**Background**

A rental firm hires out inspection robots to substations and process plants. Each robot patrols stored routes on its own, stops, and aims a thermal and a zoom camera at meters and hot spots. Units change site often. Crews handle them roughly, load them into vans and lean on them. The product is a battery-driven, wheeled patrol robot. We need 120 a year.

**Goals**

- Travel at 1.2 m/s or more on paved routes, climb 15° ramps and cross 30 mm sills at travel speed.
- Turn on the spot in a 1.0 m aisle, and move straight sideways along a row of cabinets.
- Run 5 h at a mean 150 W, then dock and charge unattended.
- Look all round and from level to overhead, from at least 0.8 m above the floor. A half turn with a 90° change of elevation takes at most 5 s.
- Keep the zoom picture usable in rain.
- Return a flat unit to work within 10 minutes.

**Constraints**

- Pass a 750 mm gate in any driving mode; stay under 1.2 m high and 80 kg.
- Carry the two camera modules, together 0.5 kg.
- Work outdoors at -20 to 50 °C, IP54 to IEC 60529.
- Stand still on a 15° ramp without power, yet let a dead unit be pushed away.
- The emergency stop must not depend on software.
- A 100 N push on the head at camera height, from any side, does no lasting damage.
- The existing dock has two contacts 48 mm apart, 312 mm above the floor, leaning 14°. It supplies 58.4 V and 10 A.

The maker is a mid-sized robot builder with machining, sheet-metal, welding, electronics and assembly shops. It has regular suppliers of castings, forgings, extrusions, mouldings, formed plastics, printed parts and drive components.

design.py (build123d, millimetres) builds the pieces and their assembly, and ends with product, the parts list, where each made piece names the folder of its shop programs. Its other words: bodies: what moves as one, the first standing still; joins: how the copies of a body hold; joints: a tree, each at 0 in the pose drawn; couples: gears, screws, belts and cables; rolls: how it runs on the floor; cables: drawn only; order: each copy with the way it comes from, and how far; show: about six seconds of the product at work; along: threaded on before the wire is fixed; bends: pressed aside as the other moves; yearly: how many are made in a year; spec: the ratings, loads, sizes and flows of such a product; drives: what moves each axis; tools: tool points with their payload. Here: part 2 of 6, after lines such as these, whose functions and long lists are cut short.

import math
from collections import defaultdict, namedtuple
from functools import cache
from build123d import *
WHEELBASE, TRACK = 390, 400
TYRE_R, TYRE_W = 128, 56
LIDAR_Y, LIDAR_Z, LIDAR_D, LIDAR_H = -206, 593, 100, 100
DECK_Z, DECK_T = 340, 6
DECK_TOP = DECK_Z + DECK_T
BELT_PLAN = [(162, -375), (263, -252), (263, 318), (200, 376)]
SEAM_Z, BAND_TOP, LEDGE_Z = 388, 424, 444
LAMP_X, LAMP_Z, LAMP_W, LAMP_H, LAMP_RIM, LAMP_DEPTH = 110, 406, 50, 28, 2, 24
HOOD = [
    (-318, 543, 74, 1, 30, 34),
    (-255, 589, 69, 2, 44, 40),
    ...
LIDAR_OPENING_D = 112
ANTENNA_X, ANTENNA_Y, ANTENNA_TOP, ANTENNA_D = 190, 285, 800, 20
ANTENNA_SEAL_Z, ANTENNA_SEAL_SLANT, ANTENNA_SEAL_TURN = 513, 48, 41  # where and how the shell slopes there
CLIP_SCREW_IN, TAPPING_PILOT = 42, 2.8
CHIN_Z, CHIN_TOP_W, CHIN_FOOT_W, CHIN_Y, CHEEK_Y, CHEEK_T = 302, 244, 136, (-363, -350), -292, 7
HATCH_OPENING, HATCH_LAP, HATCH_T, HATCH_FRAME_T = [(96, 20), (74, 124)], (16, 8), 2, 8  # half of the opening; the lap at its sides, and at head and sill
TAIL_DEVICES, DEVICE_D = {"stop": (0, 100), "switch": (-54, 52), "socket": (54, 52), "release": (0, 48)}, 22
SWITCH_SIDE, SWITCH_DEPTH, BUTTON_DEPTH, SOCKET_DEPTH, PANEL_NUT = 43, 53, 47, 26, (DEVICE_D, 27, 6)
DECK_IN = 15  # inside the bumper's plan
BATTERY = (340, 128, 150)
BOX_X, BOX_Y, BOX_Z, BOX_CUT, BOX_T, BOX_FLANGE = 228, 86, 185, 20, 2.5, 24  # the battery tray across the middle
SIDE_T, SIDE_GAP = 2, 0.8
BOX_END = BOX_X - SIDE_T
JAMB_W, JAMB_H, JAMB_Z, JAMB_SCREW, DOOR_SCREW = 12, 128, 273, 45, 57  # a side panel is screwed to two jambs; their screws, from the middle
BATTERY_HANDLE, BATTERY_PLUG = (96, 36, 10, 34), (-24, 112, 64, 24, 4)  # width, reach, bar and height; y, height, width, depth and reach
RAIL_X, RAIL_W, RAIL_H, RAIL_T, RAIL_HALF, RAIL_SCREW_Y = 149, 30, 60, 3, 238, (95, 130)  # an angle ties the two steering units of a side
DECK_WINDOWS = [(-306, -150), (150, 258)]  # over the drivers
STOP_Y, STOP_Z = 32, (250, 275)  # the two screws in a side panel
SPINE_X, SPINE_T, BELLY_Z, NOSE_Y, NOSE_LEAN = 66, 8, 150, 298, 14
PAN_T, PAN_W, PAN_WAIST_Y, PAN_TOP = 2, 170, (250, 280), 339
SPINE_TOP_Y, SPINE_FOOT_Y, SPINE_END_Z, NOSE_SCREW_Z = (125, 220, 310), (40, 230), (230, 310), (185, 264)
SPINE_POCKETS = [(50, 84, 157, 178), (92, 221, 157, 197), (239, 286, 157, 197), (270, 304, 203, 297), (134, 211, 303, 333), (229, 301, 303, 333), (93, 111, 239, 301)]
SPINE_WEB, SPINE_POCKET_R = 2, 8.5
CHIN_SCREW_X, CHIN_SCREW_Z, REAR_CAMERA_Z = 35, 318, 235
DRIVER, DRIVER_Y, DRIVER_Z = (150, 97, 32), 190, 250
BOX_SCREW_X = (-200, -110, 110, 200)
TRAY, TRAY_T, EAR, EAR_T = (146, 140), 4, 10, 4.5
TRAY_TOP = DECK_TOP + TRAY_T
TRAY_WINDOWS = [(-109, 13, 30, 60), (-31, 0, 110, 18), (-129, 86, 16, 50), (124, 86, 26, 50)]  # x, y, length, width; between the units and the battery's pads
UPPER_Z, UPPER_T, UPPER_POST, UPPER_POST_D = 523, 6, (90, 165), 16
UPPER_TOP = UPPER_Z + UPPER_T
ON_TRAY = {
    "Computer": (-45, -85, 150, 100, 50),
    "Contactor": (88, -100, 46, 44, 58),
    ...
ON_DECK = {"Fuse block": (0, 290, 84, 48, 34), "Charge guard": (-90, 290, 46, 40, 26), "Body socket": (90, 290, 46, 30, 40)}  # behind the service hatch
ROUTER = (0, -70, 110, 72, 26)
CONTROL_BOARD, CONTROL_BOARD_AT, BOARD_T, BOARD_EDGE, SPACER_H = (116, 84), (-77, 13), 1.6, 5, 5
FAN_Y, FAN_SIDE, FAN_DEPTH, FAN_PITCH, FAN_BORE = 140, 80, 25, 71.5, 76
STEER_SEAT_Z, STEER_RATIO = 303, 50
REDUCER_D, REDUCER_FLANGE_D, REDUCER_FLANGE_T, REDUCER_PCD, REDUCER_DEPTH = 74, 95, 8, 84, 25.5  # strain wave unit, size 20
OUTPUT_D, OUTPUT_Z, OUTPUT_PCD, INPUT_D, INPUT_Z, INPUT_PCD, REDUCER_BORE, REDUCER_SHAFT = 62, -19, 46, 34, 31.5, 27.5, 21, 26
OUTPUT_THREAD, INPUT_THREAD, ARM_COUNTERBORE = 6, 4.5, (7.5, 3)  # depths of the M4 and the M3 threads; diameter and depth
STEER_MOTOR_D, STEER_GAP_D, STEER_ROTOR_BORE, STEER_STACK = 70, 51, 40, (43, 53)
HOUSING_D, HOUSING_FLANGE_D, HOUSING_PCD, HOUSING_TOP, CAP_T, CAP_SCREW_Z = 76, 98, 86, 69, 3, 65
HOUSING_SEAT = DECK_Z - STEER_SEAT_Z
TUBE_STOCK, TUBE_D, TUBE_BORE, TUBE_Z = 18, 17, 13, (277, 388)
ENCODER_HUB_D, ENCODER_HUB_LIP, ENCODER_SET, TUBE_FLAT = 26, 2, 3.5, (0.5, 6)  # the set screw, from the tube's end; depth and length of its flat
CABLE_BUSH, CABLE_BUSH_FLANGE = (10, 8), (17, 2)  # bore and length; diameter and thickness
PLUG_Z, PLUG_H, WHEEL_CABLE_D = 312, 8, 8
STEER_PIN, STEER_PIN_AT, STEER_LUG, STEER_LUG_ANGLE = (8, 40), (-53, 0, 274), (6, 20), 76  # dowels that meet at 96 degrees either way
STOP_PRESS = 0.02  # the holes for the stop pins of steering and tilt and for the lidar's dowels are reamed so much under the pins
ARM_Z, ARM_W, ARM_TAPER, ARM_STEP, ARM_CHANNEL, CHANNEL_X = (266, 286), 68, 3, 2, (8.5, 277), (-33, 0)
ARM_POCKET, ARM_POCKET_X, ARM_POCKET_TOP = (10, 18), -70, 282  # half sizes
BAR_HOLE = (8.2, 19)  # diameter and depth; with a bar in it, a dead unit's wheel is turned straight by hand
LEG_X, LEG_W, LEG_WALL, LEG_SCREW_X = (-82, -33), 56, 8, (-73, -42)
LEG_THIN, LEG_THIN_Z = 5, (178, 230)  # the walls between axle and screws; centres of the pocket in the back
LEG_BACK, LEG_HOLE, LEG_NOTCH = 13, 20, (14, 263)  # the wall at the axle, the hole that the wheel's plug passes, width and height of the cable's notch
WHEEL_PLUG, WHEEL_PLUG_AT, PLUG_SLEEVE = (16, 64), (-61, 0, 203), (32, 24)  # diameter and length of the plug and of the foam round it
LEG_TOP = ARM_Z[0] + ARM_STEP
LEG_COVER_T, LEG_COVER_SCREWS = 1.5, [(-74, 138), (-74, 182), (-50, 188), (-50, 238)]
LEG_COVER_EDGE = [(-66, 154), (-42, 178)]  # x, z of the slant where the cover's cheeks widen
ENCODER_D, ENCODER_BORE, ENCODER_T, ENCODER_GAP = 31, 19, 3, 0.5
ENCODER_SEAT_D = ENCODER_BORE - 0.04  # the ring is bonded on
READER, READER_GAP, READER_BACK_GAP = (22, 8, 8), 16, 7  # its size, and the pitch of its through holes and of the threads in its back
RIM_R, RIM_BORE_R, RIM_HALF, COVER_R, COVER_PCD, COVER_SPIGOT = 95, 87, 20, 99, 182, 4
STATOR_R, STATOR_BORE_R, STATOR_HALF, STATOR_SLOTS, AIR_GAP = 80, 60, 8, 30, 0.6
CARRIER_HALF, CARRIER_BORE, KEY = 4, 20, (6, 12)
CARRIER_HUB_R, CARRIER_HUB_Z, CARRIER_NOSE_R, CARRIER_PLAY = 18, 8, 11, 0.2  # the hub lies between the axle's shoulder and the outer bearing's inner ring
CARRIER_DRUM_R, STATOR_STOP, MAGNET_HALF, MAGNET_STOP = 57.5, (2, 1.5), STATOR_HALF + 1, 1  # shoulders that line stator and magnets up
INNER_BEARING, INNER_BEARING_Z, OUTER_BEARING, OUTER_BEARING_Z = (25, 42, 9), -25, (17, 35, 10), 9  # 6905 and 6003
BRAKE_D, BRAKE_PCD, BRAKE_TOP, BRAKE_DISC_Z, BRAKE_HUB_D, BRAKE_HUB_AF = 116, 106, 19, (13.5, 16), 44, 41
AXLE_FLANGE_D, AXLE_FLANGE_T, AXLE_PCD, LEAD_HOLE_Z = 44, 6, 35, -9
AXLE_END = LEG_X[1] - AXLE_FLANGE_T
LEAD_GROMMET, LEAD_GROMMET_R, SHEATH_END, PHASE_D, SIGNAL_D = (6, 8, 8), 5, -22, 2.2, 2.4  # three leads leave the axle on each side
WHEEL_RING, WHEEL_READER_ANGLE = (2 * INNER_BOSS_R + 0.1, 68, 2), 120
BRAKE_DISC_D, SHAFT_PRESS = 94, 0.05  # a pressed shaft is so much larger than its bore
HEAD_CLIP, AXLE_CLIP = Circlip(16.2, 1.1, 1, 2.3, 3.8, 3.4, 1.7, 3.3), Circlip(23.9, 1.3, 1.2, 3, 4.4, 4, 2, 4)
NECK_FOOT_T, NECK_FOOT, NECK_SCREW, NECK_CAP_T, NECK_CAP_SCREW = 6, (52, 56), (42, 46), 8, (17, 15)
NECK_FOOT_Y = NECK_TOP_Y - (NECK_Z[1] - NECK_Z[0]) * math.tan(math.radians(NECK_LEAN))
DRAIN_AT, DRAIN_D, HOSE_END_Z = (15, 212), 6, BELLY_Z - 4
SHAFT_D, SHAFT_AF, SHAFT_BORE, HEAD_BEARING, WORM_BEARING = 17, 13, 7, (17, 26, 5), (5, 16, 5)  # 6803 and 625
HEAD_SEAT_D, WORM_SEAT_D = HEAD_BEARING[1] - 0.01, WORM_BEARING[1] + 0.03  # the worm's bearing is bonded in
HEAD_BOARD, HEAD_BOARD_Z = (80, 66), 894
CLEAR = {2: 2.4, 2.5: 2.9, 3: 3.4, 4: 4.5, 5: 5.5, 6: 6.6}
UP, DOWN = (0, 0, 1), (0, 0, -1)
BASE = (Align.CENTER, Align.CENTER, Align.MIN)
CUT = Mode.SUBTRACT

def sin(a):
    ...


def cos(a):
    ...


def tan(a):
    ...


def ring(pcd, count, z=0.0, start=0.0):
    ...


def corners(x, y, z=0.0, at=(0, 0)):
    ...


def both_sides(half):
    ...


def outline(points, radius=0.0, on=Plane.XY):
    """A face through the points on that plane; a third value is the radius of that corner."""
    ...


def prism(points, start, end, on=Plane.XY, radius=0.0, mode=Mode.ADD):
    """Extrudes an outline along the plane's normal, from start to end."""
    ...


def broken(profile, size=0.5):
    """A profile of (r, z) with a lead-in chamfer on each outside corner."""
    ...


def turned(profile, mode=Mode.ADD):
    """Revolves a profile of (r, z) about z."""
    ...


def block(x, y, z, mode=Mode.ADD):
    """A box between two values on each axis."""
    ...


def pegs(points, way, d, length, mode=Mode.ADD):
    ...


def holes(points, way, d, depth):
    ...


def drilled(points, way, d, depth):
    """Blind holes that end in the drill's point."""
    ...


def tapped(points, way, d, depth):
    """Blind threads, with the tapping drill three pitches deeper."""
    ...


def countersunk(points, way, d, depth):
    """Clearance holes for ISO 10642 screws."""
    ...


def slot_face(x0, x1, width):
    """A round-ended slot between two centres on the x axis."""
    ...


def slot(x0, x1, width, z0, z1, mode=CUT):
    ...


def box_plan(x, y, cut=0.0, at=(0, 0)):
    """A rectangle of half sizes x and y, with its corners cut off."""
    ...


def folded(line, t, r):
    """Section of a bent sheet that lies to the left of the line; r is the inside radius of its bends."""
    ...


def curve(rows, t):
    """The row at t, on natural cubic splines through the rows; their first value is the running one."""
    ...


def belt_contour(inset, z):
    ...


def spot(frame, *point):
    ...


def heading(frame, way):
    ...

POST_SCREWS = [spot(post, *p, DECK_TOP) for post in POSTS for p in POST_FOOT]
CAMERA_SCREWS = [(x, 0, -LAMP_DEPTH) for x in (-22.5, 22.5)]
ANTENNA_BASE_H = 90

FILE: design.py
def make_antenna_base():
    with BuildPart() as base:
        turned([(0, -16), (8, -16), (8, 0), (15, 0), (15, 3), (ANTENNA_D / 2, 3), (ANTENNA_D / 2, ANTENNA_BASE_H), (0, ANTENNA_BASE_H)])
    return base.part


def make_antenna_seal():  # x points down the shell's slope; the shell squeezes it by a third
    fall = ANTENNA_D * tan(ANTENNA_SEAL_SLANT)
    with BuildPart() as sleeve:
        add(plain_ring(ANTENNA_D, ANTENNA_D + 4.5, 60, -35))
        prism([(-ANTENNA_D, fall), (ANTENNA_D, -fall), (ANTENNA_D, -fall - 12), (-ANTENNA_D, fall - 12)], -ANTENNA_D, ANTENNA_D, Plane.XZ, mode=Mode.INTERSECT)
    return sleeve.part


def make_antenna_rod():
    r, foot, top = ANTENNA_D / 2, ANTENNA_BASE_H, ANTENNA_TOP - LEDGE_Z
    with BuildPart() as rod:
        turned([(0, foot), (r, foot), (r, foot + 8), (r - 1, foot + 9), (r, foot + 10), (r, foot + 14), (r - 1, foot + 15), (r, foot + 16), (r, top, 3), (0, top)])
    return rod.part


def panel_device(collar_h, depth):
    with BuildPart() as body:
        turned([(0, -depth), (10, -depth), (10, -13), (DEVICE_D / 2, -13), (DEVICE_D / 2, 0), (14.75, 0), (14.75, collar_h, 1.2), (0, collar_h)])
    return body.part


def make_stop_button_body():
    return panel_device(11, BUTTON_DEPTH)


def make_stop_button_head():
    with BuildPart() as head:
        turned([(0, 11), (9, 11), (9, 20), (20, 20, 1.5), (20, 39, 9.5), (0, 39)])
    return head.part


def make_main_switch():
    with BuildPart() as switch:
        prism(box_plan(SWITCH_SIDE / 2, SWITCH_SIDE / 2), -SWITCH_DEPTH, -HATCH_T, radius=4)
        pegs([(0, 0, -HATCH_T)], UP, DEVICE_D, HATCH_T + 8)
        prism(box_plan(4, 10), 8, 24, radius=3)
    return switch.part


def make_charge_socket():  # its contacts are sleeves, sunk in the insert
    with BuildPart() as socket:
        add(panel_device(10, SOCKET_DEPTH))
        add(plain_ring(15, 18, 8, 2), mode=CUT)
        holes(ring(9, 4, 10, 45), DOWN, 2.2, 12)
    return socket.part


def make_socket_cap():  # its rim grips the socket's collar
    with BuildPart() as cap:
        turned([(0, 10), (14.3, 10), (14.3, 3), (16.5, 3), (16.5, 12, 1.5), (0, 12)])
        prism(box_plan(5, 6, at=(0, -18)), 10, 11.5, radius=2)
    return cap.part


def make_release_switch():
    with BuildPart() as switch:
        add(panel_device(9, BUTTON_DEPTH))
        block((-1, 1), (-4, 4), (3, 9), CUT)
    return switch.part


# ================================================================ chassis
WHEELS = {"front right": (-1, -1), "front left": (1, -1), "rear right": (-1, 1), "rear left": (1, 1)}
CORNERS = {name: Pos(i * TRACK / 2, j * WHEELBASE / 2) * Rot(0, 0, 90 - 90 * i) for name, (i, j) in WHEELS.items()}  # x points outboard
SPINE_MID = SPINE_X - SPINE_T / 2
DECK_SPINE_SCREWS = [p for y in SPINE_TOP_Y for p in corners(SPINE_MID, y, DECK_TOP)]
DECK_BOX_SCREWS = [(x, j * (BOX_Y + BOX_FLANGE / 2), DECK_Z) for x in BOX_SCREW_X for j in (-1, 1)]
HOUSING_SCREWS = ring(HOUSING_PCD, 4, start=45)
TRAY_SCREWS = corners(TRAY[0] - 7, TRAY[1] - 18, DECK_TOP)
RAIL_SCREWS = [p for y in RAIL_SCREW_Y for p in corners(RAIL_X + RAIL_W / 2, y, DECK_TOP)]
SPINE_END_SCREWS = [(i * SPINE_MID, j * BOX_Y, z) for i in (-1, 1) for j in (-1, 1) for z in SPINE_END_Z]
JAMBS = corners(BOX_END - JAMB_W / 2, BOX_Y - BOX_T - JAMB_W / 2, JAMB_Z)
SIDE_SCREWS = [(x, math.copysign(BOX_Y, y), z + k * JAMB_SCREW) for x, y, z in JAMBS for k in (-1, 1)]
DOOR_SCREWS = [(BOX_X, y, z + k * DOOR_SCREW) for x, y, z in JAMBS if x > 0 for k in (-1, 1)]


def nose_y(z):
    """How far the spine reaches from the middle at that height."""
    return NOSE_Y + (z - BELLY_Z) * tan(NOSE_LEAN)


def nose_way(end):
    return (0, end * cos(NOSE_LEAN), -sin(NOSE_LEAN))


def deck_sketch():
    with BuildSketch() as deck:
        add(belt_contour(DECK_IN, 0))
        RectangleRounded(BATTERY[0] + 60, 2 * BOX_Y - 12, 10, mode=CUT)
        for start, end in DECK_WINDOWS:
            with Locations((0, (start + end) / 2)):
                RectangleRounded(2 * (SPINE_X - SPINE_T) - 16, end - start, 10, mode=CUT)
        with Locations(*CORNERS.values()):
            Circle(HOUSING_D / 2 + 0.2, mode=CUT)
    return deck.sketch


def make_deck():
    with BuildPart() as deck:
        extrude(Plane.XY.offset(DECK_Z) * deck_sketch(), DECK_T, dir=UP)
        countersunk(DECK_SPINE_SCREWS, DOWN, 4, DECK_T)
        holes(DECK_BOX_SCREWS, UP, 4, DECK_T)
        holes(TRAY_SCREWS + POST_SCREWS + DECK_UNIT_SCREWS, DOWN, 4, DECK_T)
        holes(RAIL_SCREWS, DOWN, 5, DECK_T)
        holes([spot(corner, x, y, DECK_Z) for corner in CORNERS.values() for x, y, _ in HOUSING_SCREWS], UP, CLEAR[5], DECK_T)
        holes(corners(*UPPER_POST, DECK_Z), UP, CLEAR[6], DECK_T)
    return deck.part


RAIL_NOTCHES, RAIL_NOTCH_D = [(TRACK / 2, j * WHEELBASE / 2, DECK_TOP) for j in (-1, 1)], HOUSING_D + 1.5
RAIL_HOLES = [p for p in RAIL_SCREWS if p[0] > 0] + [(u + x, v + y, z) for u, v, z in RAIL_NOTCHES for x, y, _ in HOUSING_SCREWS if x < 0]


def make_deck_rail():  # it takes a kerb's blow off the deck plate
    with BuildPart() as rail:
        block((RAIL_X, RAIL_X + RAIL_W), (-RAIL_HALF, RAIL_HALF), (DECK_TOP, DECK_TOP + RAIL_T))
        block((RAIL_X, RAIL_X + RAIL_T), (-RAIL_HALF, RAIL_HALF), (DECK_TOP, DECK_TOP + RAIL_H))
        holes(RAIL_NOTCHES, UP, RAIL_NOTCH_D, RAIL_T)
        holes(RAIL_HOLES, UP, CLEAR[5], RAIL_T)
    return rail.part


DRIVER_SCREWS = corners(DRIVER[0] / 2 - 5, DRIVER[1] / 2 - 12, at=(DRIVER_Y, DRIVER_Z))
SPINE_THREAD = 12
SPINE_EDGE_SCREWS = [
    ([(y, DECK_Z, 0) for y in SPINE_TOP_Y], (0, -1, 0)),
    ([(y, BELLY_Z, 0) for y in SPINE_FOOT_Y], (0, 1, 0)),
    ([(BOX_Y, z, 0) for z in SPINE_END_Z], (1, 0, 0)),
    ([(nose_y(z), z, 0) for z in NOSE_SCREW_Z], (-cos(NOSE_LEAN), sin(NOSE_LEAN), 0)),
]


def spine_blank():
    """x runs from the robot's middle to its end, y is the height."""
    notch = BOX_Y + BOX_FLANGE + 1
    plan = [(0.5, BELLY_Z), (NOSE_Y, BELLY_Z, 5), (nose_y(DECK_Z), DECK_Z), (notch, DECK_Z), (notch, DECK_Z - BOX_T - 0.5), (BOX_Y + 2, DECK_Z - BOX_T - 0.5)]
    plan += [(BOX_Y, DECK_Z - BOX_T - 2.5), (BOX_Y, BOX_Z + BOX_CUT - 0.5), (BOX_Y - BOX_CUT, BOX_Z - 0.5), (0.5, BOX_Z - 0.5)]
    with BuildPart() as plate:
        prism(plan, -SPINE_T / 2, SPINE_T / 2)
        prism(box_plan(62, 42, at=(DRIVER_Y, DRIVER_Z)), -SPINE_T, SPINE_T, radius=10, mode=CUT)  # the driver's heat sink closes it
        holes([(x, y, -SPINE_T / 2) for x, y, _ in DRIVER_SCREWS], UP, 4, SPINE_T)
        for points, way in SPINE_EDGE_SCREWS:
            tapped(points, way, 4, SPINE_THREAD)
    return plate.part


def spine_pockets():
    return [outline([(x0, y0), (x1, y0), (x1, y1), (x0, y1)], SPINE_POCKET_R, Plane.XY.offset(SPINE_T / 2)) for x0, x1, y0, y1 in SPINE_POCKETS]


def make_spine_plate():
    """Front left and rear right."""
    with BuildPart() as plate:
        add(spine_blank())
        extrude(spine_pockets(), SPINE_T - SPINE_WEB, dir=DOWN, mode=CUT)
    return plate.part


def make_spine_plate_mirrored():
    with BuildPart() as plate:
        add(make_spine_plate())
        mirror(about=Plane.XY, mode=Mode.REPLACE)
    return plate.part


BOX_HALF = [(BOX_Y - BOX_CUT, BOX_Z), (BOX_Y, BOX_Z + BOX_CUT), (BOX_Y, DECK_Z - BOX_T), (BOX_Y + BOX_FLANGE, DECK_Z - BOX_T)]
BOX_LINE = [(-y, z) for y, z in reversed(BOX_HALF)] + BOX_HALF
BOX_BEND_R = 3


def make_battery_tray():
    with BuildPart() as tray:
        prism(folded(BOX_LINE, BOX_T, BOX_BEND_R), -BOX_END, BOX_END, Plane.YZ)
        holes(DECK_BOX_SCREWS, DOWN, CLEAR[4], BOX_T)
        for j in (-1, 1):
            holes([p for p in SPINE_END_SCREWS + SIDE_SCREWS if p[1] * j > 0], (0, -j, 0), CLEAR[4], BOX_T)
    return tray.part


SIDE_FACE = both_sides([(BOX_Y - BOX_CUT + BOX_T, BOX_Z + BOX_T + SIDE_GAP), (BOX_Y, BOX_Z + BOX_CUT + SIDE_GAP), (BOX_Y, DECK_Z - SIDE_GAP)])


def make_side_panel():
    """The battery slides out once this is off. The gap under it drains the tray."""
    with BuildPart() as panel:
        prism(SIDE_FACE, BOX_END, BOX_X, Plane.YZ, radius=3)
        holes(DOOR_SCREWS, (-1, 0, 0), 5, SIDE_T)
        holes([(BOX_X, STOP_Y, z) for z in STOP_Z], (-1, 0, 0), 4, SIDE_T)
    return panel.part


JAMB_THREADS = [([(0, JAMB_W / 2, k * JAMB_SCREW) for k in (-1, 1)], (0, -1, 0)), ([(JAMB_W / 2, 0, k * DOOR_SCREW) for k in (-1, 1)], (-1, 0, 0))]


def make_door_jamb():
    with BuildPart() as jamb:
        Box(JAMB_W, JAMB_W, JAMB_H)
        for points, way in JAMB_THREADS:
            holes(points, way, 4, JAMB_W)
    return jamb.part


def make_battery_stop():
    with BuildPart() as stop:
        block((BATTERY[0] / 2 + 0.3, BOX_X - SIDE_T), (STOP_Y - 12, STOP_Y + 12), (STOP_Z[0] - 8, STOP_Z[1] + 8))
        block((BATTERY[0] / 2 + 4, BOX_X - 16), (STOP_Y - 12, STOP_Y + 12), (STOP_Z[0] - 4, STOP_Z[1] + 4), CUT)
        holes([(BOX_X, STOP_Y, z) for z in STOP_Z], (-1, 0, 0), TAPPING_PILOT, 16)
    return stop.part


def pan_point(x, z, end, out=0.0):
    """A point on the inside of the nose (end -1) or tail (end 1) of the belly pan, or that far out of it."""
    return tuple(Vector(x, end * nose_y(z), z) + Vector(nose_way(end)) * out)


PAN_CORNER = NOSE_Y + PAN_T * tan(45 - NOSE_LEAN / 2)
PAN_LINE = [pan_point(0, PAN_TOP, -1, PAN_T)[1:], (-PAN_CORNER, BELLY_Z - PAN_T), (PAN_CORNER, BELLY_Z - PAN_T), pan_point(0, PAN_TOP, 1, PAN_T)[1:]]
PAN_PLAN = both_sides([(PAN_W / 2, -400), (PAN_W / 2, -PAN_WAIST_Y[1]), (SPINE_X + 1, -PAN_WAIST_Y[0]), (SPINE_X + 1, PAN_WAIST_Y[0]), (PAN_W / 2, PAN_WAIST_Y[1]), (PAN_W / 2, 400)])
BELLY_SCREWS = [p for y in SPINE_FOOT_Y for p in corners(SPINE_MID, y, BELLY_Z)]
REAR_CAMERA = Plane(pan_point(0, REAR_CAMERA_Z, 1, PAN_T + LAMP_DEPTH), (1, 0, 0), nose_way(1)).location  # it sees dock, feet and steps
FANS = [(0, j * FAN_Y, BELLY_Z) for j in (-1, 1)]
FAN_SCREWS = [p for x, y, z in FANS for p in corners(FAN_PITCH / 2, FAN_PITCH / 2, z, (x, y))]


def make_belly_pan():
    """Nose, belly and tail in one strip; its waist lets the wheels steer."""
    with BuildPart() as pan:
        prism(folded(PAN_LINE, PAN_T, PAN_T), -PAN_W / 2, PAN_W / 2, Plane.YZ)
        prism(PAN_PLAN, 0, DECK_Z + 5, mode=Mode.INTERSECT)
        holes(BELLY_SCREWS, DOWN, CLEAR[4], PAN_T)
        for end in (-1, 1):
            holes([pan_point(i * SPINE_MID, z, end) for i in (-1, 1) for z in NOSE_SCREW_Z], nose_way(end), CLEAR[4], PAN_T)
            holes([pan_point(i * CHIN_SCREW_X, CHIN_SCREW_Z, end) for i in (-1, 1)], nose_way(end), CLEAR[4], PAN_T)
        holes([pan_point(0, CHIN_SCREW_Z, 1)], nose_way(1), 12, PAN_T)  # for the charging leads
        holes([(*DRAIN_AT, BELLY_Z)], DOWN, DRAIN_D + 0.5, PAN_T)
        holes([spot(REAR_CAMERA, *p) for p in CAMERA_SCREWS], heading(REAR_CAMERA, DOWN), CLEAR[3], PAN_T)
        holes([pan_point(0, REAR_CAMERA_Z, 1)], nose_way(1), 12, PAN_T)
        holes(FANS, DOWN, FAN_BORE, PAN_T)  # cooling air comes in from below, out of the rain
        holes(FAN_SCREWS, DOWN, 5.2, PAN_T)
    return pan.part


def make_chin():
    top = DECK_TOP - 0.5
    face = lambda z, out: (-nose_y(z) - out / cos(NOSE_LEAN), z)
    with BuildPart() as chin:
        side_view = [face(CHIN_Z, PAN_T), (CHIN_Y[1], CHIN_Z), (CHIN_Y[0], top), (BELT_PLAN[0][1] + DECK_IN - 0.5, top)]
        prism(side_view + [(side_view[-1][0], DECK_Z - 0.5), face(DECK_Z - 0.5, PAN_T)], -CHIN_TOP_W / 2, CHIN_TOP_W / 2, Plane.YZ)
        prism(both_sides([(CHIN_FOOT_W / 2, CHIN_Z), (CHIN_TOP_W / 2, top)]), 300, 400, Plane.XZ, mode=Mode.INTERSECT)
        for i in (-1, 1):  # the cheeks beside the nose
            x = sorted((i * (PAN_W / 2 + 0.3), i * (PAN_W / 2 + 0.3 + CHEEK_T)))
            prism([(CHEEK_Y, BELLY_Z + 2), face(BELLY_Z + 2, PAN_T), face(CHIN_Z + 14, PAN_T), face(DECK_Z - 0.5, PAN_T + 3), (CHEEK_Y, DECK_Z - 0.5)], *x, Plane.YZ)
        holes([pan_point(i * CHIN_SCREW_X, CHIN_SCREW_Z, -1) for i in (-1, 1)], nose_way(-1), TAPPING_PILOT, 10.5)
    return chin.part


def make_charge_block():
    with BuildPart() as body:
        prism(box_plan(55, 16), 0, 18, radius=5)
        holes([(i * CHIN_SCREW_X, 0, 0) for i in (-1, 1)], UP, 4, 10)
    return body.part


def make_charge_contact():
    with BuildPart() as pad:
        prism(box_plan(16, 10), 0, 5, radius=3)
    return pad.part


# ================================================================ electronics, all
def ears(x, y, length, *_):
    return [(x + i * (length + EAR) / 2, y) for i in (-1, 1)]


def eared_unit(size, fins=0):
    _, _, length, width, height = size
    with BuildPart() as unit:
        prism(box_plan(length / 2, width / 2), 0, height, radius=3)
        prism(box_plan(length / 2 + EAR, width / 2 - 6), 0, EAR_T, radius=3)
        holes([(x, 0, 0) for x, _ in ears(0, 0, length)], UP, CLEAR[4], EAR_T)
        for k in range(fins):
            y = (k - (fins - 1) / 2) * (width - 16) / (fins - 1)
            block((-length / 2, length / 2), (y - 2, y + 2), (height - 7, height), CUT)
    return unit.part


def make_computer():
    return eared_unit(ON_TRAY["Computer"], 12)


def make_contactor():
    return eared_unit(ON_TRAY["Contactor"])


def make_fuse_block():
    with BuildPart() as holder:
        add(eared_unit(ON_DECK["Fuse block"]))
        for k in range(6):
            block((k * 12 - 32, k * 12 - 27), (-10, 10), (ON_DECK["Fuse block"][4], ON_DECK["Fuse block"][4] + 8))
    return holder.part


def make_inertial_unit():
    return eared_unit(ON_TRAY["Inertial unit"])


def make_charge_guard():
    """Socket and dock each charge through a fuse and a blocking diode, so that their contacts are dead."""
    size = ON_DECK["Charge guard"]
    with BuildPart() as guard:
        add(eared_unit(size))
        for i in (-1, 1):
            block((i * 4, i * 9), (-10, 10), (size[4], size[4] + 8))
    return guard.part


def make_converter():
    return eared_unit(ON_TRAY["Converter 24 V"], 8)


def make_router():
    return eared_unit(ROUTER)


def make_driver():
    with BuildPart() as driver:
        prism(box_plan(DRIVER[0] / 2, DRIVER[1] / 2), 0, EAR_T, radius=3)
        prism(box_plan(DRIVER[0] / 2 - EAR, DRIVER[1] / 2), EAR_T, DRIVER[2], radius=2)
        for k in range(6):
            block((-44, 44), (k * 8 - 21, k * 8 - 19), (-SPINE_T + 1, 0))
        holes([(x - DRIVER_Y, y - DRIVER_Z, 0) for x, y, _ in DRIVER_SCREWS], UP, CLEAR[4], EAR_T)
    return driver.part


def make_battery():
    (width, reach, bar, z), (plug_y, plug_z, plug_w, plug_h, plug_out) = BATTERY_HANDLE, BATTERY_PLUG
    half = BATTERY[0] / 2
    with BuildPart() as handles:
        prism(box_plan(half + reach, width / 2 + bar), z, z + bar, radius=bar + 4)
        prism(box_plan(half + reach - bar, width / 2), z, z + bar, radius=4, mode=CUT)
    with BuildPart() as battery:
        Box(*BATTERY, align=BASE)
        fillet(battery.edges(), 4)
        add(handles.part)
        prism(box_plan(plug_w / 2, plug_h / 2, at=(plug_y, plug_z)), half, half + plug_out, Plane.YZ, radius=4)
    return battery.part


PAD = (180, 28, 12)  # the battery squeezes it by 3.5


def make_battery_pad():
    with BuildPart() as pad:
        Box(*PAD, align=BASE)
    return pad.part


def board_holes(size, at=(0, 0), z=0.0):
    return corners(size[0] / 2 - BOARD_EDGE, size[1] / 2 - BOARD_EDGE, z, at)


def bare_board(size):
    with BuildPart() as board:
        prism(box_plan(size[0] / 2, size[1] / 2), 0, BOARD_T)
        holes(board_holes(size), UP, 3.2, BOARD_T)
    return board.part


def make_control_board():
    return bare_board(CONTROL_BOARD)


def make_head_board():
    return bare_board(HEAD_BOARD)


UNIT_SCREWS = [(*p, TRAY_TOP) for unit in ON_TRAY.values() for p in ears(*unit)]
DECK_UNIT_SCREWS = [(*p, DECK_TOP) for unit in ON_DECK.values() for p in ears(*unit)]


def make_electronics_tray():
    with BuildPart() as tray:
        prism(box_plan(*TRAY), DECK_TOP, TRAY_TOP, radius=10)
        holes(TRAY_SCREWS, UP, CLEAR[4], TRAY_T)
        holes(UNIT_SCREWS, DOWN, 4, TRAY_T)
        for x, y, length, width, _ in ON_TRAY.values():  # the larger units close these windows
            if width > 60:
                prism(box_plan(length / 2 - 8, width / 2 - 12, at=(x, y)), DECK_TOP, TRAY_TOP, radius=8, mode=CUT)
        for x, y, length, width in TRAY_WINDOWS:
            prism(box_plan(length / 2, width / 2, at=(x, y)), DECK_TOP, TRAY_TOP, radius=6, mode=CUT)
        holes(board_holes(CONTROL_BOARD, CONTROL_BOARD_AT, DECK_TOP), UP, 3, TRAY_T)
    return tray.part


def make_fan():
    """It blows toward its struts, at z = 0."""
    with BuildPart() as fan:
        prism(box_plan(FAN_SIDE / 2, FAN_SIDE / 2), 0, FAN_DEPTH, radius=4)
        holes([(0, 0, 0)], UP, FAN_BORE, FAN_DEPTH)
        holes(corners(FAN_PITCH / 2, FAN_PITCH / 2), UP, 3.8, FAN_DEPTH)
        pegs([(0, 0, 0)], UP, 35, FAN_DEPTH - 2)
        block((-39, 39), (-2, 2), (0, 3))
        block((-2, 2), (-39, 39), (0, 3))
        add([Rot(0, 0, 360 * k / 7) * Pos(0, 0, 13) * Rot(40, 0, 0) * Solid.make_box(22, 20, 1.2, Plane((14, -10, 0))) for k in range(7)])
    return fan.part


UPPER_POST_PROFILE = broken([(0, 0), (UPPER_POST_D / 2, 0), (UPPER_POST_D / 2, UPPER_Z - DECK_TOP), (0, UPPER_Z - DECK_TOP)])


def make_upper_post():
    with BuildPart() as post:
        turned(UPPER_POST_PROFILE)
        tapped([(0, 0, 0)], UP, 6, 13)
        tapped([(0, 0, UPPER_Z - DECK_TOP)], DOWN, 6, 13)
    return post.part


PEDESTAL_D, PEDESTAL_BORE, PEDESTAL_FOOT, PEDESTAL_ROOF, PEDESTAL_PCD = 110, 92, 14, 6, 101
PEDESTAL_H = LIDAR_Z - UPPER_TOP
PEDESTAL_SCREWS = [(x, LIDAR_Y + y, UPPER_Z) for x, y, _ in ring(PEDESTAL_PCD, 4, start=45)]
NECK_SCREWS = corners(*NECK_SCREW, at=(0, NECK_FOOT_Y))
LIDAR_DOWELS, LIDAR_DOWEL_D, LIDAR_LEAD = [(-30, 0), (30, 0)], 3, (0, 28)


def make_upper_plate():
    x, y = UPPER_POST
    plan = both_sides([(50, LIDAR_Y - 58), (x + 14, -y - 14), (x + 14, -y + 16), (72, -y + 56), (72, y - 56), (x + 14, y - 16), (x + 14, y + 14)])
    with BuildPart() as plate:
        prism(plan, UPPER_Z, UPPER_TOP, radius=10)
        holes([(0, LIDAR_Y, UPPER_Z)], UP, PEDESTAL_BORE - 6, UPPER_T)
        holes([(0, NECK_FOOT_Y, UPPER_Z)], UP, 40, UPPER_T)
        prism(box_plan(44, 56, at=(0, ROUTER[1] - 6)), UPPER_Z, UPPER_TOP, radius=12, mode=CUT)
        prism(box_plan(58, 22, at=(0, y - 22)), UPPER_Z, UPPER_TOP, radius=12, mode=CUT)
        holes(corners(x, y, UPPER_Z), UP, CLEAR[6], UPPER_T)
        holes(PEDESTAL_SCREWS, UP, CLEAR[4], UPPER_T)
        holes([(u, v, UPPER_Z) for u, v, _ in NECK_SCREWS], UP, 6, UPPER_T)
        holes([(*p, UPPER_Z) for p in ears(*ROUTER)], UP, 4, UPPER_T)
    return plate.part


PEDESTAL_PROFILE = broken(
    [(0, PEDESTAL_H - PEDESTAL_ROOF), (PEDESTAL_BORE / 2, PEDESTAL_H - PEDESTAL_ROOF), (PEDESTAL_BORE / 2, 0), (PEDESTAL_D / 2, 0), (PEDESTAL_D / 2, PEDESTAL_FOOT)]
    + [(LIDAR_D / 2 - 0.5, PEDESTAL_FOOT), (LIDAR_D / 2 - 0.5, PEDESTAL_H), (0, PEDESTAL_H)]
)


def make_lidar_pedestal():
    with BuildPart() as pedestal:
        turned(PEDESTAL_PROFILE)
        tapped(ring(PEDESTAL_PCD, 4, start=45), UP, 4, 8)
        holes([(*p, PEDESTAL_H) for p in LIDAR_DOWELS], DOWN, LIDAR_DOWEL_D - STOP_PRESS, PEDESTAL_ROOF)
        holes([(0, 0, PEDESTAL_H)], DOWN, CLEAR[6], PEDESTAL_ROOF)
        holes([(*LIDAR_LEAD, PEDESTAL_H)], DOWN, 12, PEDESTAL_ROOF)
    return pedestal.part


def make_lidar_collar():
    """The lip round the lidar; its top follows the hood, and rain runs out over its front."""
    reach = LIDAR_OPENING_D / 2
    top = [(y, max(curve(HOOD, LIDAR_Y + y)[1] + 1.5, LIDAR_Z - 1.5) - UPPER_TOP) for y in (reach, 20, -20, -40, -reach)]
    with BuildPart() as collar:
        turned([(LIDAR_D / 2 - 0.3, PEDESTAL_FOOT), (reach - 1, PEDESTAL_FOOT), (reach - 1, 130), (LIDAR_D / 2 + 1.5, 130), (LIDAR_D / 2 + 1.5, PEDESTAL_H - 1), (LIDAR_D / 2 - 0.3, PEDESTAL_H - 1)])
        prism([(-reach, 0), (reach, 0)] + top, -reach, reach, Plane.YZ, mode=Mode.INTERSECT)
    return collar.part


def make_lidar_seal():  # foam tape round the collar; the shell squeezes it by a third
    r = LIDAR_OPENING_D / 2 - 1
    top = [(y, curve(HOOD, LIDAR_Y + y)[1] - 1.5 - UPPER_TOP) for y in range(-60, 61, 20)]
    with BuildPart() as tape:
        add(plain_ring(2 * r, 2 * r + 3.2, 130))
        prism(top + [(y, z - 9) for y, z in reversed(top)], -60, 60, Plane.YZ, mode=Mode.INTERSECT)
    return tape.part


LIDAR_BAND, LIDAR_FLUTES, LIDAR_FLUTE = (26, 79), 18, (8, 2, 86)  # a flute's diameter, depth and foot


def make_lidar_base():
    with BuildPart() as base:
        turned([(0, 0), (LIDAR_D / 2, 0), (LIDAR_D / 2, LIDAR_BAND[0]), (0, LIDAR_BAND[0])])
        holes([(0, 0, 0)], UP, 6.35, 10)  # 1/4-20 UNC
        holes([(*p, 0) for p in LIDAR_DOWELS], UP, 3.15, 5)
    return base.part


def make_lidar_window():
    with BuildPart() as window:
        turned([(0, LIDAR_BAND[0]), (LIDAR_D / 2, LIDAR_BAND[0]), (LIDAR_D / 2 - 1, LIDAR_BAND[1]), (0, LIDAR_BAND[1])])
    return window.part


def make_lidar_cap():
    with BuildPart() as cap:
        turned([(0, LIDAR_BAND[1]), (LIDAR_D / 2 - 1, LIDAR_BAND[1]), (LIDAR_D / 2 - 2, LIDAR_H - 1, 8), (0, LIDAR_H)])
        d, depth, foot = LIDAR_FLUTE
        drilled(ring(LIDAR_D - 3 + d - 2 * depth, LIDAR_FLUTES, LIDAR_H, 10), DOWN, d, LIDAR_H - foot)
    return cap.part


# ================================================================ steering units; z = 0 is the reducer's seat
REDUCER_SCREWS, INPUT_THREADS = ring(REDUCER_PCD, 12), ring(INPUT_PCD, 6, INPUT_Z)
OUTPUT_SCREWS, INPUT_SCREWS = ring(OUTPUT_PCD, 8, OUTPUT_Z, 22.5), INPUT_THREADS[::2]  # the wheel's cable passes between two of the output's screws
CAP_SCREW_WAYS = [(cos(a), sin(a), 0) for a in (-90, 0, 90)]

LUG_WAYS, LUG_Z = [(cos(STEER_LUG_ANGLE), j * sin(STEER_LUG_ANGLE), 0) for j in (-1, 1)], 5
CAP_TOP, CAP_LEAD, CAP_BOSS_R, CAP_SKIRT_R = HOUSING_TOP + CAP_T, (-25, 0), 16, 30
READER_X = ENCODER_D / 2 + ENCODER_GAP + READER[1] / 2
READER_SCREWS = [(i * READER_GAP / 2, 0) for i in (-1, 1)]
READER_THREADS = [(i * READER_BACK_GAP / 2, -READER[1] / 2, READER[2] / 2) for i in (-1, 1)]


def make_reducer_housing():
    r, flange, bore, foot = REDUCER_D / 2, REDUCER_FLANGE_D / 2, REDUCER_SHAFT / 2 + 0.05, OUTPUT_Z + 3
    with BuildPart() as housing:
        turned([(bore, -8), (OUTPUT_D / 2 + 0.05, -8), (OUTPUT_D / 2 + 0.05, foot), (r, foot), (r, -REDUCER_FLANGE_T), (flange, -REDUCER_FLANGE_T), (flange, 0), (r, 0), (r, REDUCER_DEPTH), (bore, REDUCER_DEPTH)])
        holes(REDUCER_SCREWS, DOWN, 3.5, REDUCER_FLANGE_T)
    return housing.part


def make_reducer_output():
    bore = REDUCER_SHAFT / 2 + 0.05
    with BuildPart() as output:
        turned([(bore, OUTPUT_Z), (OUTPUT_D / 2, OUTPUT_Z), (OUTPUT_D / 2, -8.05), (bore, -8.05)])
        holes(OUTPUT_SCREWS, UP, 4, OUTPUT_THREAD)
    return output.part


def make_reducer_input():
    r, shoulder = REDUCER_SHAFT / 2, REDUCER_DEPTH + 0.1
    with BuildPart() as shaft:
        turned([(REDUCER_BORE / 2, OUTPUT_Z + 1), (r, OUTPUT_Z + 1), (r, shoulder), (INPUT_D / 2, shoulder), (INPUT_D / 2, INPUT_Z), (REDUCER_BORE / 2, INPUT_Z)])
        holes(INPUT_THREADS, DOWN, 3, INPUT_THREAD)
    return shaft.part


HOUSING_WAIST = (REDUCER_D / 2 + 2.2, 10, HOUSING_SEAT - 10)  # radius, foot, top
HOUSING_BORE_TOP = HOUSING_SEAT - 5
HOUSING_PROFILE = broken(
    [(REDUCER_D / 2 + 0.02, 0), (REDUCER_FLANGE_D / 2, 0), (REDUCER_FLANGE_D / 2, HOUSING_WAIST[1]), HOUSING_WAIST[:2], HOUSING_WAIST[::2], (HOUSING_FLANGE_D / 2, HOUSING_WAIST[2])]
    + [(HOUSING_FLANGE_D / 2, HOUSING_SEAT), (HOUSING_D / 2, HOUSING_SEAT), (HOUSING_D / 2, HOUSING_TOP), (STEER_MOTOR_D / 2 + 0.03, HOUSING_TOP)]
    + [(STEER_MOTOR_D / 2 + 0.03, STEER_STACK[0]), (STEER_MOTOR_D / 2 - 1, STEER_STACK[0]), (STEER_MOTOR_D / 2 - 1, HOUSING_BORE_TOP), (REDUCER_D / 2 + 0.02, HOUSING_BORE_TOP)]
)


def make_steering_housing():
    with BuildPart() as housing:
        turned(HOUSING_PROFILE)
        holes(REDUCER_SCREWS, UP, 3, HOUSING_WAIST[1])
        holes([(x, y, HOUSING_SEAT) for x, y, _ in HOUSING_SCREWS], DOWN, 5, 10)
        for way in CAP_SCREW_WAYS:
            holes([(way[0] * 30, way[1] * 30, CAP_SCREW_Z)], way, CLEAR[3], 10)
        for way in LUG_WAYS:
            holes([(0, 0, LUG_Z)], way, STEER_LUG[0] - STOP_PRESS, REDUCER_FLANGE_D)
    return housing.part


def stator_stack(r_root, r_tip, r_back, z, slots):
    """Laminations: a yoke from r_back to r_root, with teeth from there to r_tip."""
    with BuildPart() as stack:
        turned([(r_back, z[0]), (r_tip, z[0]), (r_tip, z[1]), (r_back, z[1])])
        add(slot_bars(r_root, r_tip, z, slots), mode=CUT)
    return stack.part


def slot_bars(r_root, r_tip, z, slots):
    low, high = sorted((r_root, r_tip + math.copysign(1.5, r_root - r_tip)))
    width = math.pi * low / slots
    return [Rot(0, 0, 360 * k / slots) * Solid.make_box(high - low, width, z[1] - z[0], Plane((low, -width / 2, z[0]))) for k in range(slots)]


def stator_windings(r_root, r_tip, z, slots, overhang):
    low, high = sorted((r_root, r_tip + math.copysign(1.5, r_root - r_tip)))
    with BuildPart() as coils:
        for a, b in ((z[0], z[0] - overhang), (z[1], z[1] + overhang)):
            turned([(low - 0.3, a), (high + 0.5, a), (high + 0.5, b, 2), (low - 0.3, b, 2)])
        add(slot_bars(r_root, r_tip, z, slots))
    return coils.part


def make_steering_stator():
    return stator_stack(STEER_MOTOR_D / 2 - 2.5, STEER_GAP_D / 2, STEER_MOTOR_D / 2, STEER_STACK, 18)


def make_steering_windings():
    return stator_windings(STEER_MOTOR_D / 2 - 2.5, STEER_GAP_D / 2, STEER_STACK, 18, 5)


def plain_ring(bore, outside, width, z=0.0):
    with BuildPart() as part:
        turned([(bore / 2, z), (outside / 2, z), (outside / 2, z + width), (bore / 2, z + width)])
    return part.part


def make_steering_rotor():
    return plain_ring(STEER_ROTOR_BORE, STEER_GAP_D - 2 * AIR_GAP, STEER_STACK[1] - STEER_STACK[0], STEER_STACK[0])


SLEEVE_FLOOR = INPUT_Z + 4
SLEEVE_PROFILE = broken(
    [(10, INPUT_Z), (INPUT_D / 2 + 0.02, INPUT_Z), (INPUT_D / 2 + 0.02, INPUT_Z - 2), (22, INPUT_Z - 2), (22, STEER_STACK[0]), (STEER_ROTOR_BORE / 2 - 0.02, STEER_STACK[0])]
    + [(STEER_ROTOR_BORE / 2 - 0.02, STEER_STACK[1] + 1), (17, STEER_STACK[1] + 1), (17, SLEEVE_FLOOR), (10, SLEEVE_FLOOR)]
)


def make_rotor_sleeve():
    with BuildPart() as sleeve:
        turned(SLEEVE_PROFILE)
        holes(INPUT_SCREWS, UP, CLEAR[3], SLEEVE_FLOOR - INPUT_Z)
    return sleeve.part


CAP_BEARING_Z = HOUSING_TOP - HEAD_BEARING[2]
CAP_PROFILE = broken(
    [(11.8, HOUSING_TOP), (HEAD_SEAT_D / 2, HOUSING_TOP), (HEAD_SEAT_D / 2, CAP_BEARING_Z - 0.5), (CAP_SKIRT_R, CAP_BEARING_Z - 0.5), (CAP_SKIRT_R, CAP_SCREW_Z - 4)]
    + [(STEER_MOTOR_D / 2, CAP_SCREW_Z - 4), (STEER_MOTOR_D / 2, HOUSING_TOP), (HOUSING_D / 2, HOUSING_TOP), (HOUSING_D / 2, CAP_TOP), (11.8, CAP_TOP)]
)


def make_steering_cap():
    """The bearing in its boss keeps the cable tube, and the encoder's ring on it, true to the reader."""
    with BuildPart() as cap:
        turned(CAP_PROFILE)
        add(plain_ring(2 * CAP_BOSS_R, 2 * CAP_SKIRT_R, HOUSING_TOP), mode=CUT)
        holes([(*CAP_LEAD, CAP_TOP)], DOWN, 8, CAP_T)
        holes([(READER_X, y, CAP_TOP) for y, _ in READER_SCREWS], DOWN, 2.5, CAP_T)
        for way in CAP_SCREW_WAYS:
            holes([(way[0] * 29, way[1] * 29, CAP_SCREW_Z)], way, 3, 10)
    return cap.part


def make_grommet():
    with BuildPart() as grommet:
        turned([(2.5, -1.5), (4.4, -1.5, 0.7), (4.4, 0), (4, 0), (4, CAP_T), (5.5, CAP_T), (5.5, CAP_T + 1.5, 1), (2.5, CAP_T + 1.5)])
    return grommet.part


TUBE_PRESS, TUBE_JOURNAL, TUBE_LENGTH = (z - TUBE_Z[0] for z in (STEER_SEAT_Z + OUTPUT_Z, STEER_SEAT_Z + CAP_BEARING_Z - 1, TUBE_Z[1]))
TUBE_PROFILE = broken(
    [(TUBE_BORE / 2, 0), ((TUBE_D + SHAFT_PRESS) / 2, 0), ((TUBE_D + SHAFT_PRESS) / 2, TUBE_PRESS), (TUBE_STOCK / 2, TUBE_PRESS), (TUBE_STOCK / 2, TUBE_JOURNAL)]
    + [(TUBE_D / 2 - 0.01, TUBE_JOURNAL), (TUBE_D / 2 - 0.01, TUBE_LENGTH), (TUBE_BORE / 2, TUBE_LENGTH)]
)


def make_cable_tube():
    with BuildPart() as tube:
        turned(TUBE_PROFILE)
        block((-TUBE_D, TUBE_D), (TUBE_D / 2 - TUBE_FLAT[0], TUBE_D), (TUBE_LENGTH - TUBE_FLAT[1], TUBE_LENGTH), CUT)
    return tube.part


TUBE_END, STEER_RING_Z = TUBE_Z[1] - STEER_SEAT_Z, CAP_TOP + (READER[2] - ENCODER_T) / 2  # the ring's middle is level with the reader's spot
ENCODER_SET_SCREW = (0, ENCODER_HUB_D / 2, TUBE_END - ENCODER_SET)
ENCODER_HUB_PROFILE = broken(
    [(TUBE_D / 2 + 0.01, STEER_RING_Z), (ENCODER_SEAT_D / 2, STEER_RING_Z), (ENCODER_SEAT_D / 2, STEER_RING_Z + ENCODER_T), (ENCODER_HUB_D / 2, STEER_RING_Z + ENCODER_T)]
    + [(ENCODER_HUB_D / 2, TUBE_END + ENCODER_HUB_LIP), (TUBE_BORE / 2 + 1, TUBE_END + ENCODER_HUB_LIP), (TUBE_BORE / 2, TUBE_END + 1), (TUBE_BORE / 2, TUBE_END), (TUBE_D / 2 + 0.01, TUBE_END)],
    0.3,
)


def make_encoder_hub():
    """It carries the encoder's ring, seats on the tube's end and is clocked by a set screw on the tube's flat. With it off, cap and arm come away."""
    with BuildPart() as hub:
        turned(ENCODER_HUB_PROFILE)
        holes([ENCODER_SET_SCREW], (0, -1, 0), 3, ENCODER_HUB_D / 2)
    return hub.part


def make_tube_plug():  # it keeps the tyre's spray out of tube and axle, which squeeze its wall by a seventh
    return plain_ring(WHEEL_CABLE_D, TUBE_BORE + 0.8, PLUG_H)


def make_cable_bush():  # the wheel's cable leans on its rounded mouth as it twists
    (bore, length), (flange, t), r = CABLE_BUSH, CABLE_BUSH_FLANGE, (TUBE_BORE + SHAFT_PRESS) / 2
    with BuildPart() as bush:
        turned([(bore / 2, -length, 0.5), (r, -length, 0.5), (r, 0), (flange / 2, 0), (flange / 2, t), (bore / 2, t, t)])
    return bush.part


def make_encoder_ring():
    return plain_ring(ENCODER_BORE, ENCODER_D, ENCODER_T)


def make_encoder_reader():
    """It reads at the spot amid its +y face, and is screwed on by its foot or by its back."""
    with BuildPart() as reader:
        Box(*READER, align=BASE)
        holes([(*p, 0) for p in READER_SCREWS], UP, CLEAR[2.5], READER[2])
        holes([(*p, READER[2]) for p in READER_SCREWS], DOWN, 5, 3)
        holes(READER_THREADS, (0, 1, 0), 2.5, 5)
        holes([(0, READER[1] / 2, READER[2] / 2)], (0, -1, 0), ENCODER_T, 0.2)
    return reader.part


# ================================================================ knuckle; x points outboard from the steering axis
LEG_SCREWS = [(x, j * (LEG_W - LEG_WALL) / 2) for x in LEG_SCREW_X for j in (-1, 1)]
HUB = Pos(0, 0, TYRE_R) * Rot(0, 90, 0)  # the hub motor's frame
AXLE_SCREWS = ring(AXLE_PCD, 6, AXLE_END, 30)


def arm_plan():
    r, end = ARM_W / 2, LEG_X[0] - 3
    (x, y), half = (-r * sin(ARM_TAPER), r * cos(ARM_TAPER)), r / cos(ARM_TAPER) + end * tan(ARM_TAPER)
    with BuildSketch() as plan:
        with BuildLine():
            Polyline((x, y), (end, half), (end, -half), (x, -y))
            ThreePointArc((x, -y), (r, 0), (x, y))
        make_face()
        fillet(plan.vertices().group_by(Axis.X)[0], 4)
    return plan.sketch


def arm_pocket():
    return outline(box_plan(*ARM_POCKET, at=(ARM_POCKET_X, 0)), 5)


def make_knuckle_arm():
    with BuildPart() as arm:
        extrude(Plane.XY.offset(ARM_Z[0]) * arm_plan(), ARM_Z[1] - ARM_Z[0], dir=UP)
        block((LEG_X[0] - 5, LEG_X[1]), (-ARM_W, ARM_W), (ARM_Z[0], LEG_TOP), CUT)
        slot(*CHANNEL_X, ARM_CHANNEL[0], ARM_Z[0], ARM_CHANNEL[1])  # for the wheel's cable
        extrude(Plane.XY.offset(LEG_TOP) * arm_pocket(), ARM_POCKET_TOP - LEG_TOP, dir=UP, mode=CUT)
        holes([(0, 0, ARM_Z[1])], DOWN, OUTPUT_D + 0.05, ARM_Z[1] - STEER_SEAT_Z - OUTPUT_Z)
        holes([(0, 0, ARM_Z[0])], UP, TUBE_D, 20)
        holes([(*STEER_PIN_AT[:2], ARM_Z[0])], UP, STEER_PIN[0] - STOP_PRESS, 20)
        drilled([(ARM_W / 2 + 1, 0, sum(ARM_Z) / 2)], (-1, 0, 0), BAR_HOLE[0], BAR_HOLE[1] + 1)  # between two of the output's screws
        holes([(x, y, ARM_Z[0]) for x, y in LEG_SCREWS], UP, CLEAR[4], 20)
        for d, depth in ((CLEAR[4], 20), ARM_COUNTERBORE):
            holes([(x, y, ARM_Z[0]) for x, y, _ in OUTPUT_SCREWS], UP, d, depth)
    return arm.part


def flatted_bore(d, across, on, start, end):
    """A round seat with two flats, square to the plane's x."""
    with BuildSketch() as seat:
        Circle(d / 2)
        Rectangle(across, d + 1, mode=Mode.INTERSECT)
    return Solid.extrude(on.offset(start) * seat.sketch.face(), on.z_dir * (end - start))


def leg_face(half, top):
    """Round about the axle and straight up from there, in y and z."""
    with BuildSketch() as face:
        with Locations((0, TYRE_R)):
            Circle(half)
            Rectangle(2 * half, top - TYRE_R, align=(Align.CENTER, Align.MIN))
    return face.sketch


def leg_pocket(foot, x=0):
    return Plane((x, 0, 0), UP, (1, 0, 0)) * slot_face(foot, LEG_THIN_Z[1], LEG_W - 2 * LEG_THIN)


def leg_notch(x=0):
    return Plane((x, 0, 0), UP, (1, 0, 0)) * slot_face(LEG_NOTCH[1], LEG_TOP + LEG_NOTCH[0], LEG_NOTCH[0])


def make_knuckle_leg():
    mouth, back = LEG_X
    with BuildPart() as leg:
        extrude(Plane.YZ.offset(mouth) * leg_face(LEG_W / 2, LEG_TOP), back - mouth, dir=(1, 0, 0))
        extrude(Plane.YZ.offset(mouth) * leg_face(LEG_W / 2 - LEG_WALL, LEG_TOP), back - mouth - LEG_BACK, dir=(1, 0, 0), mode=CUT)
        for foot, wall in ((TYRE_R, LEG_BACK), (LEG_THIN_Z[0], LEG_THIN)):
            extrude(leg_pocket(foot, mouth), back - mouth - wall, dir=(1, 0, 0), mode=CUT)
        extrude(leg_notch(mouth), back - mouth, dir=(1, 0, 0), mode=CUT)
        holes([(back, 0, TYRE_R)], (-1, 0, 0), AXLE_FLANGE_D + 0.05, AXLE_FLANGE_T)  # the axle's pilot
        holes([(back, 0, TYRE_R)], (-1, 0, 0), LEG_HOLE, LEG_BACK)
        holes([spot(HUB, *p) for p in AXLE_SCREWS], (-1, 0, 0), CLEAR[5], LEG_BACK - AXLE_FLANGE_T)
        tapped([(*p, LEG_TOP) for p in LEG_SCREWS], DOWN, 4, 10)
        holes([(x, -LEG_W, z) for x, z in LEG_COVER_SCREWS], (0, 1, 0), 4, 2 * LEG_W)
    return leg.part


def make_wheel_plug():  # plug and socket, mated
    r, half = WHEEL_PLUG[0] / 2, WHEEL_PLUG[1] / 2
    side = [(r - 1, 0.5), (r, 0.5), (r, half - 12), (WHEEL_CABLE_D / 2 + 1, half), (0, half)]
    with BuildPart() as plug:
        turned([(u, -z) for u, z in reversed(side)] + side)
    return plug.part


def make_plug_sleeve():  # slit foam, stuck to the leg's back; it keeps the plug from rattling
    r, half, back = PLUG_SLEEVE[0] / 2, PLUG_SLEEVE[1] / 2, LEG_X[1] - LEG_THIN - WHEEL_PLUG_AT[0]
    with BuildPart() as sleeve:
        block((-r, back), (-r, r), (-half, half))
        holes([(0, 0, -half)], UP, WHEEL_PLUG[0] - 1, 2 * half)
    return sleeve.part


LEG_COVER_X, LEG_COVER_HALF, LEG_COVER_Z = LEG_X[0] - 2 * LEG_COVER_T, LEG_W / 2 + LEG_COVER_T, (TYRE_R, LEG_TOP - 1)
LEG_COVER_LINE = [(LEG_COVER_EDGE[1][0], LEG_COVER_HALF), (LEG_COVER_X, LEG_COVER_HALF), (LEG_COVER_X, -LEG_COVER_HALF), (LEG_COVER_EDGE[1][0], -LEG_COVER_HALF)]


def make_knuckle_cover():
    with BuildPart() as cover:
        prism(folded(LEG_COVER_LINE, LEG_COVER_T, LEG_COVER_T), *LEG_COVER_Z)
        prism(LEG_COVER_EDGE + [(x, 0) for x, _ in reversed(LEG_COVER_EDGE)], -LEG_W, LEG_W, Plane.XZ, mode=CUT)
        extrude(Plane.YZ.offset(LEG_COVER_X) * leg_face(LEG_W / 2 - 3, LEG_COVER_Z[1]), LEG_COVER_T, dir=(1, 0, 0))
        holes([(x, -LEG_W, z) for x, z in LEG_COVER_SCREWS], (0, 1, 0), CLEAR[4], 2 * LEG_W)
    return cover.part


# ================================================================ hub motor and wheel; z runs outward along the axle
COVER_SCREWS, BRAKE_SCREWS = ring(COVER_PCD, 6), ring(BRAKE_PCD, 3)
KEY_Z, KEY_DEPTH = 2.2, 3.5
INNER_BEARING_TOP, OUTER_BEARING_TOP = INNER_BEARING_Z + INNER_BEARING[2], OUTER_BEARING_Z + OUTER_BEARING[2]
AXLE_R, AXLE_SEAT_R = INNER_BEARING[0] / 2, (CARRIER_BORE + SHAFT_PRESS) / 2
AXLE_BORE_END = LEAD_HOLE_Z + LEAD_GROMMET[1] / 2 - 0.5
AXLE_PROFILE = broken(
    [(0, OUTER_BEARING_TOP), (0, AXLE_BORE_END + TUBE_BORE / 2 / tan(59)), (TUBE_BORE / 2, AXLE_BORE_END), (TUBE_BORE / 2, AXLE_END)]
    + [(AXLE_FLANGE_D / 2, AXLE_END), (AXLE_FLANGE_D / 2, LEG_X[1]), (AXLE_R, LEG_X[1]), (AXLE_R, INNER_BEARING_TOP)]
    + [(AXLE_CLIP.groove / 2, INNER_BEARING_TOP), (AXLE_CLIP.groove / 2, INNER_BEARING_TOP + AXLE_CLIP.groove_w), (AXLE_R, INNER_BEARING_TOP + AXLE_CLIP.groove_w)]
    + [(AXLE_R, -CARRIER_HALF), (AXLE_SEAT_R, -CARRIER_HALF), (AXLE_SEAT_R, OUTER_BEARING_Z), (OUTER_BEARING[0] / 2, OUTER_BEARING_Z), (OUTER_BEARING[0] / 2, OUTER_BEARING_TOP)]
)
WHEEL_READER = Rot(0, 0, WHEEL_READER_ANGLE) * Plane((sum(WHEEL_RING[:2]) / 4, 0, -CARRIER_HALF), (0, 1, 0), DOWN).location
WHEEL_READER_H, WHEEL_READER_SEAT = RIM_HALF - WHEEL_RING[2] - ENCODER_GAP - CARRIER_HALF, 3
KEY_PLANE = Plane((CARRIER_BORE / 2 - KEY_DEPTH, 0, KEY_Z), (0, 0, 1), (1, 0, 0))


def make_key():
    with BuildPart() as key:
        slot((KEY[0] - KEY[1]) / 2, (KEY[1] - KEY[0]) / 2, KEY[0], 0, KEY[0], Mode.ADD)
    return key.part


def make_axle():
    with BuildPart() as axle:
        turned(AXLE_PROFILE)
        holes([(0, -AXLE_R, LEAD_HOLE_Z)], (0, 1, 0), LEAD_GROMMET[1], 2 * AXLE_R)
        holes(AXLE_SCREWS, UP, 5, AXLE_FLANGE_T)
        add(KEY_PLANE * make_key(), mode=CUT)
    return axle.part


def make_wheel_encoder_reader():  # it reads the ring's face with its top
    with BuildPart() as reader:
        Box(*READER[:2], WHEEL_READER_H, align=BASE)
        holes([(*p, 0) for p in READER_SCREWS], UP, CLEAR[2.5], WHEEL_READER_H)
        holes([(*p, WHEEL_READER_SEAT) for p in READER_SCREWS], UP, 5, WHEEL_READER_H)
    return reader.part


CARRIER_END, CARRIER_TOP = -STATOR_HALF - STATOR_STOP[1], OUTER_BEARING_Z - CARRIER_PLAY
CARRIER_PROFILE = broken(
    [(CARRIER_BORE / 2, -CARRIER_HALF), (CARRIER_DRUM_R, -CARRIER_HALF), (CARRIER_DRUM_R, CARRIER_END), (STATOR_BORE_R + STATOR_STOP[0], CARRIER_END)]
    + [(STATOR_BORE_R + STATOR_STOP[0], -STATOR_HALF), (STATOR_BORE_R - 0.03, -STATOR_HALF), (STATOR_BORE_R - 0.03, CARRIER_HALF), (CARRIER_HUB_R, CARRIER_HALF)]
    + [(CARRIER_HUB_R, CARRIER_HUB_Z), (CARRIER_NOSE_R, CARRIER_HUB_Z), (CARRIER_NOSE_R, CARRIER_TOP), (CARRIER_BORE / 2, CARRIER_TOP)]
)
KEYWAY_TOP, CARRIER_HOLES = CARRIER_BORE / 2 + 2.8, [p for start in (38, 82) for p in ring(78, 3, CARRIER_HALF, start)]


def make_stator_carrier():
    with BuildPart() as carrier:
        turned(CARRIER_PROFILE)
        block((0, KEYWAY_TOP), (-KEY[0] / 2, KEY[0] / 2), (-CARRIER_HALF, CARRIER_TOP), CUT)
        holes([(x, y, CARRIER_HALF) for x, y, _ in BRAKE_SCREWS], DOWN, 4, 2 * CARRIER_HALF)
        holes(CARRIER_HOLES, DOWN, 24, 2 * CARRIER_HALF)
        holes([spot(WHEEL_READER, *p, 0) for p in READER_SCREWS], UP, 2.5, 2 * CARRIER_HALF)
    return carrier.part
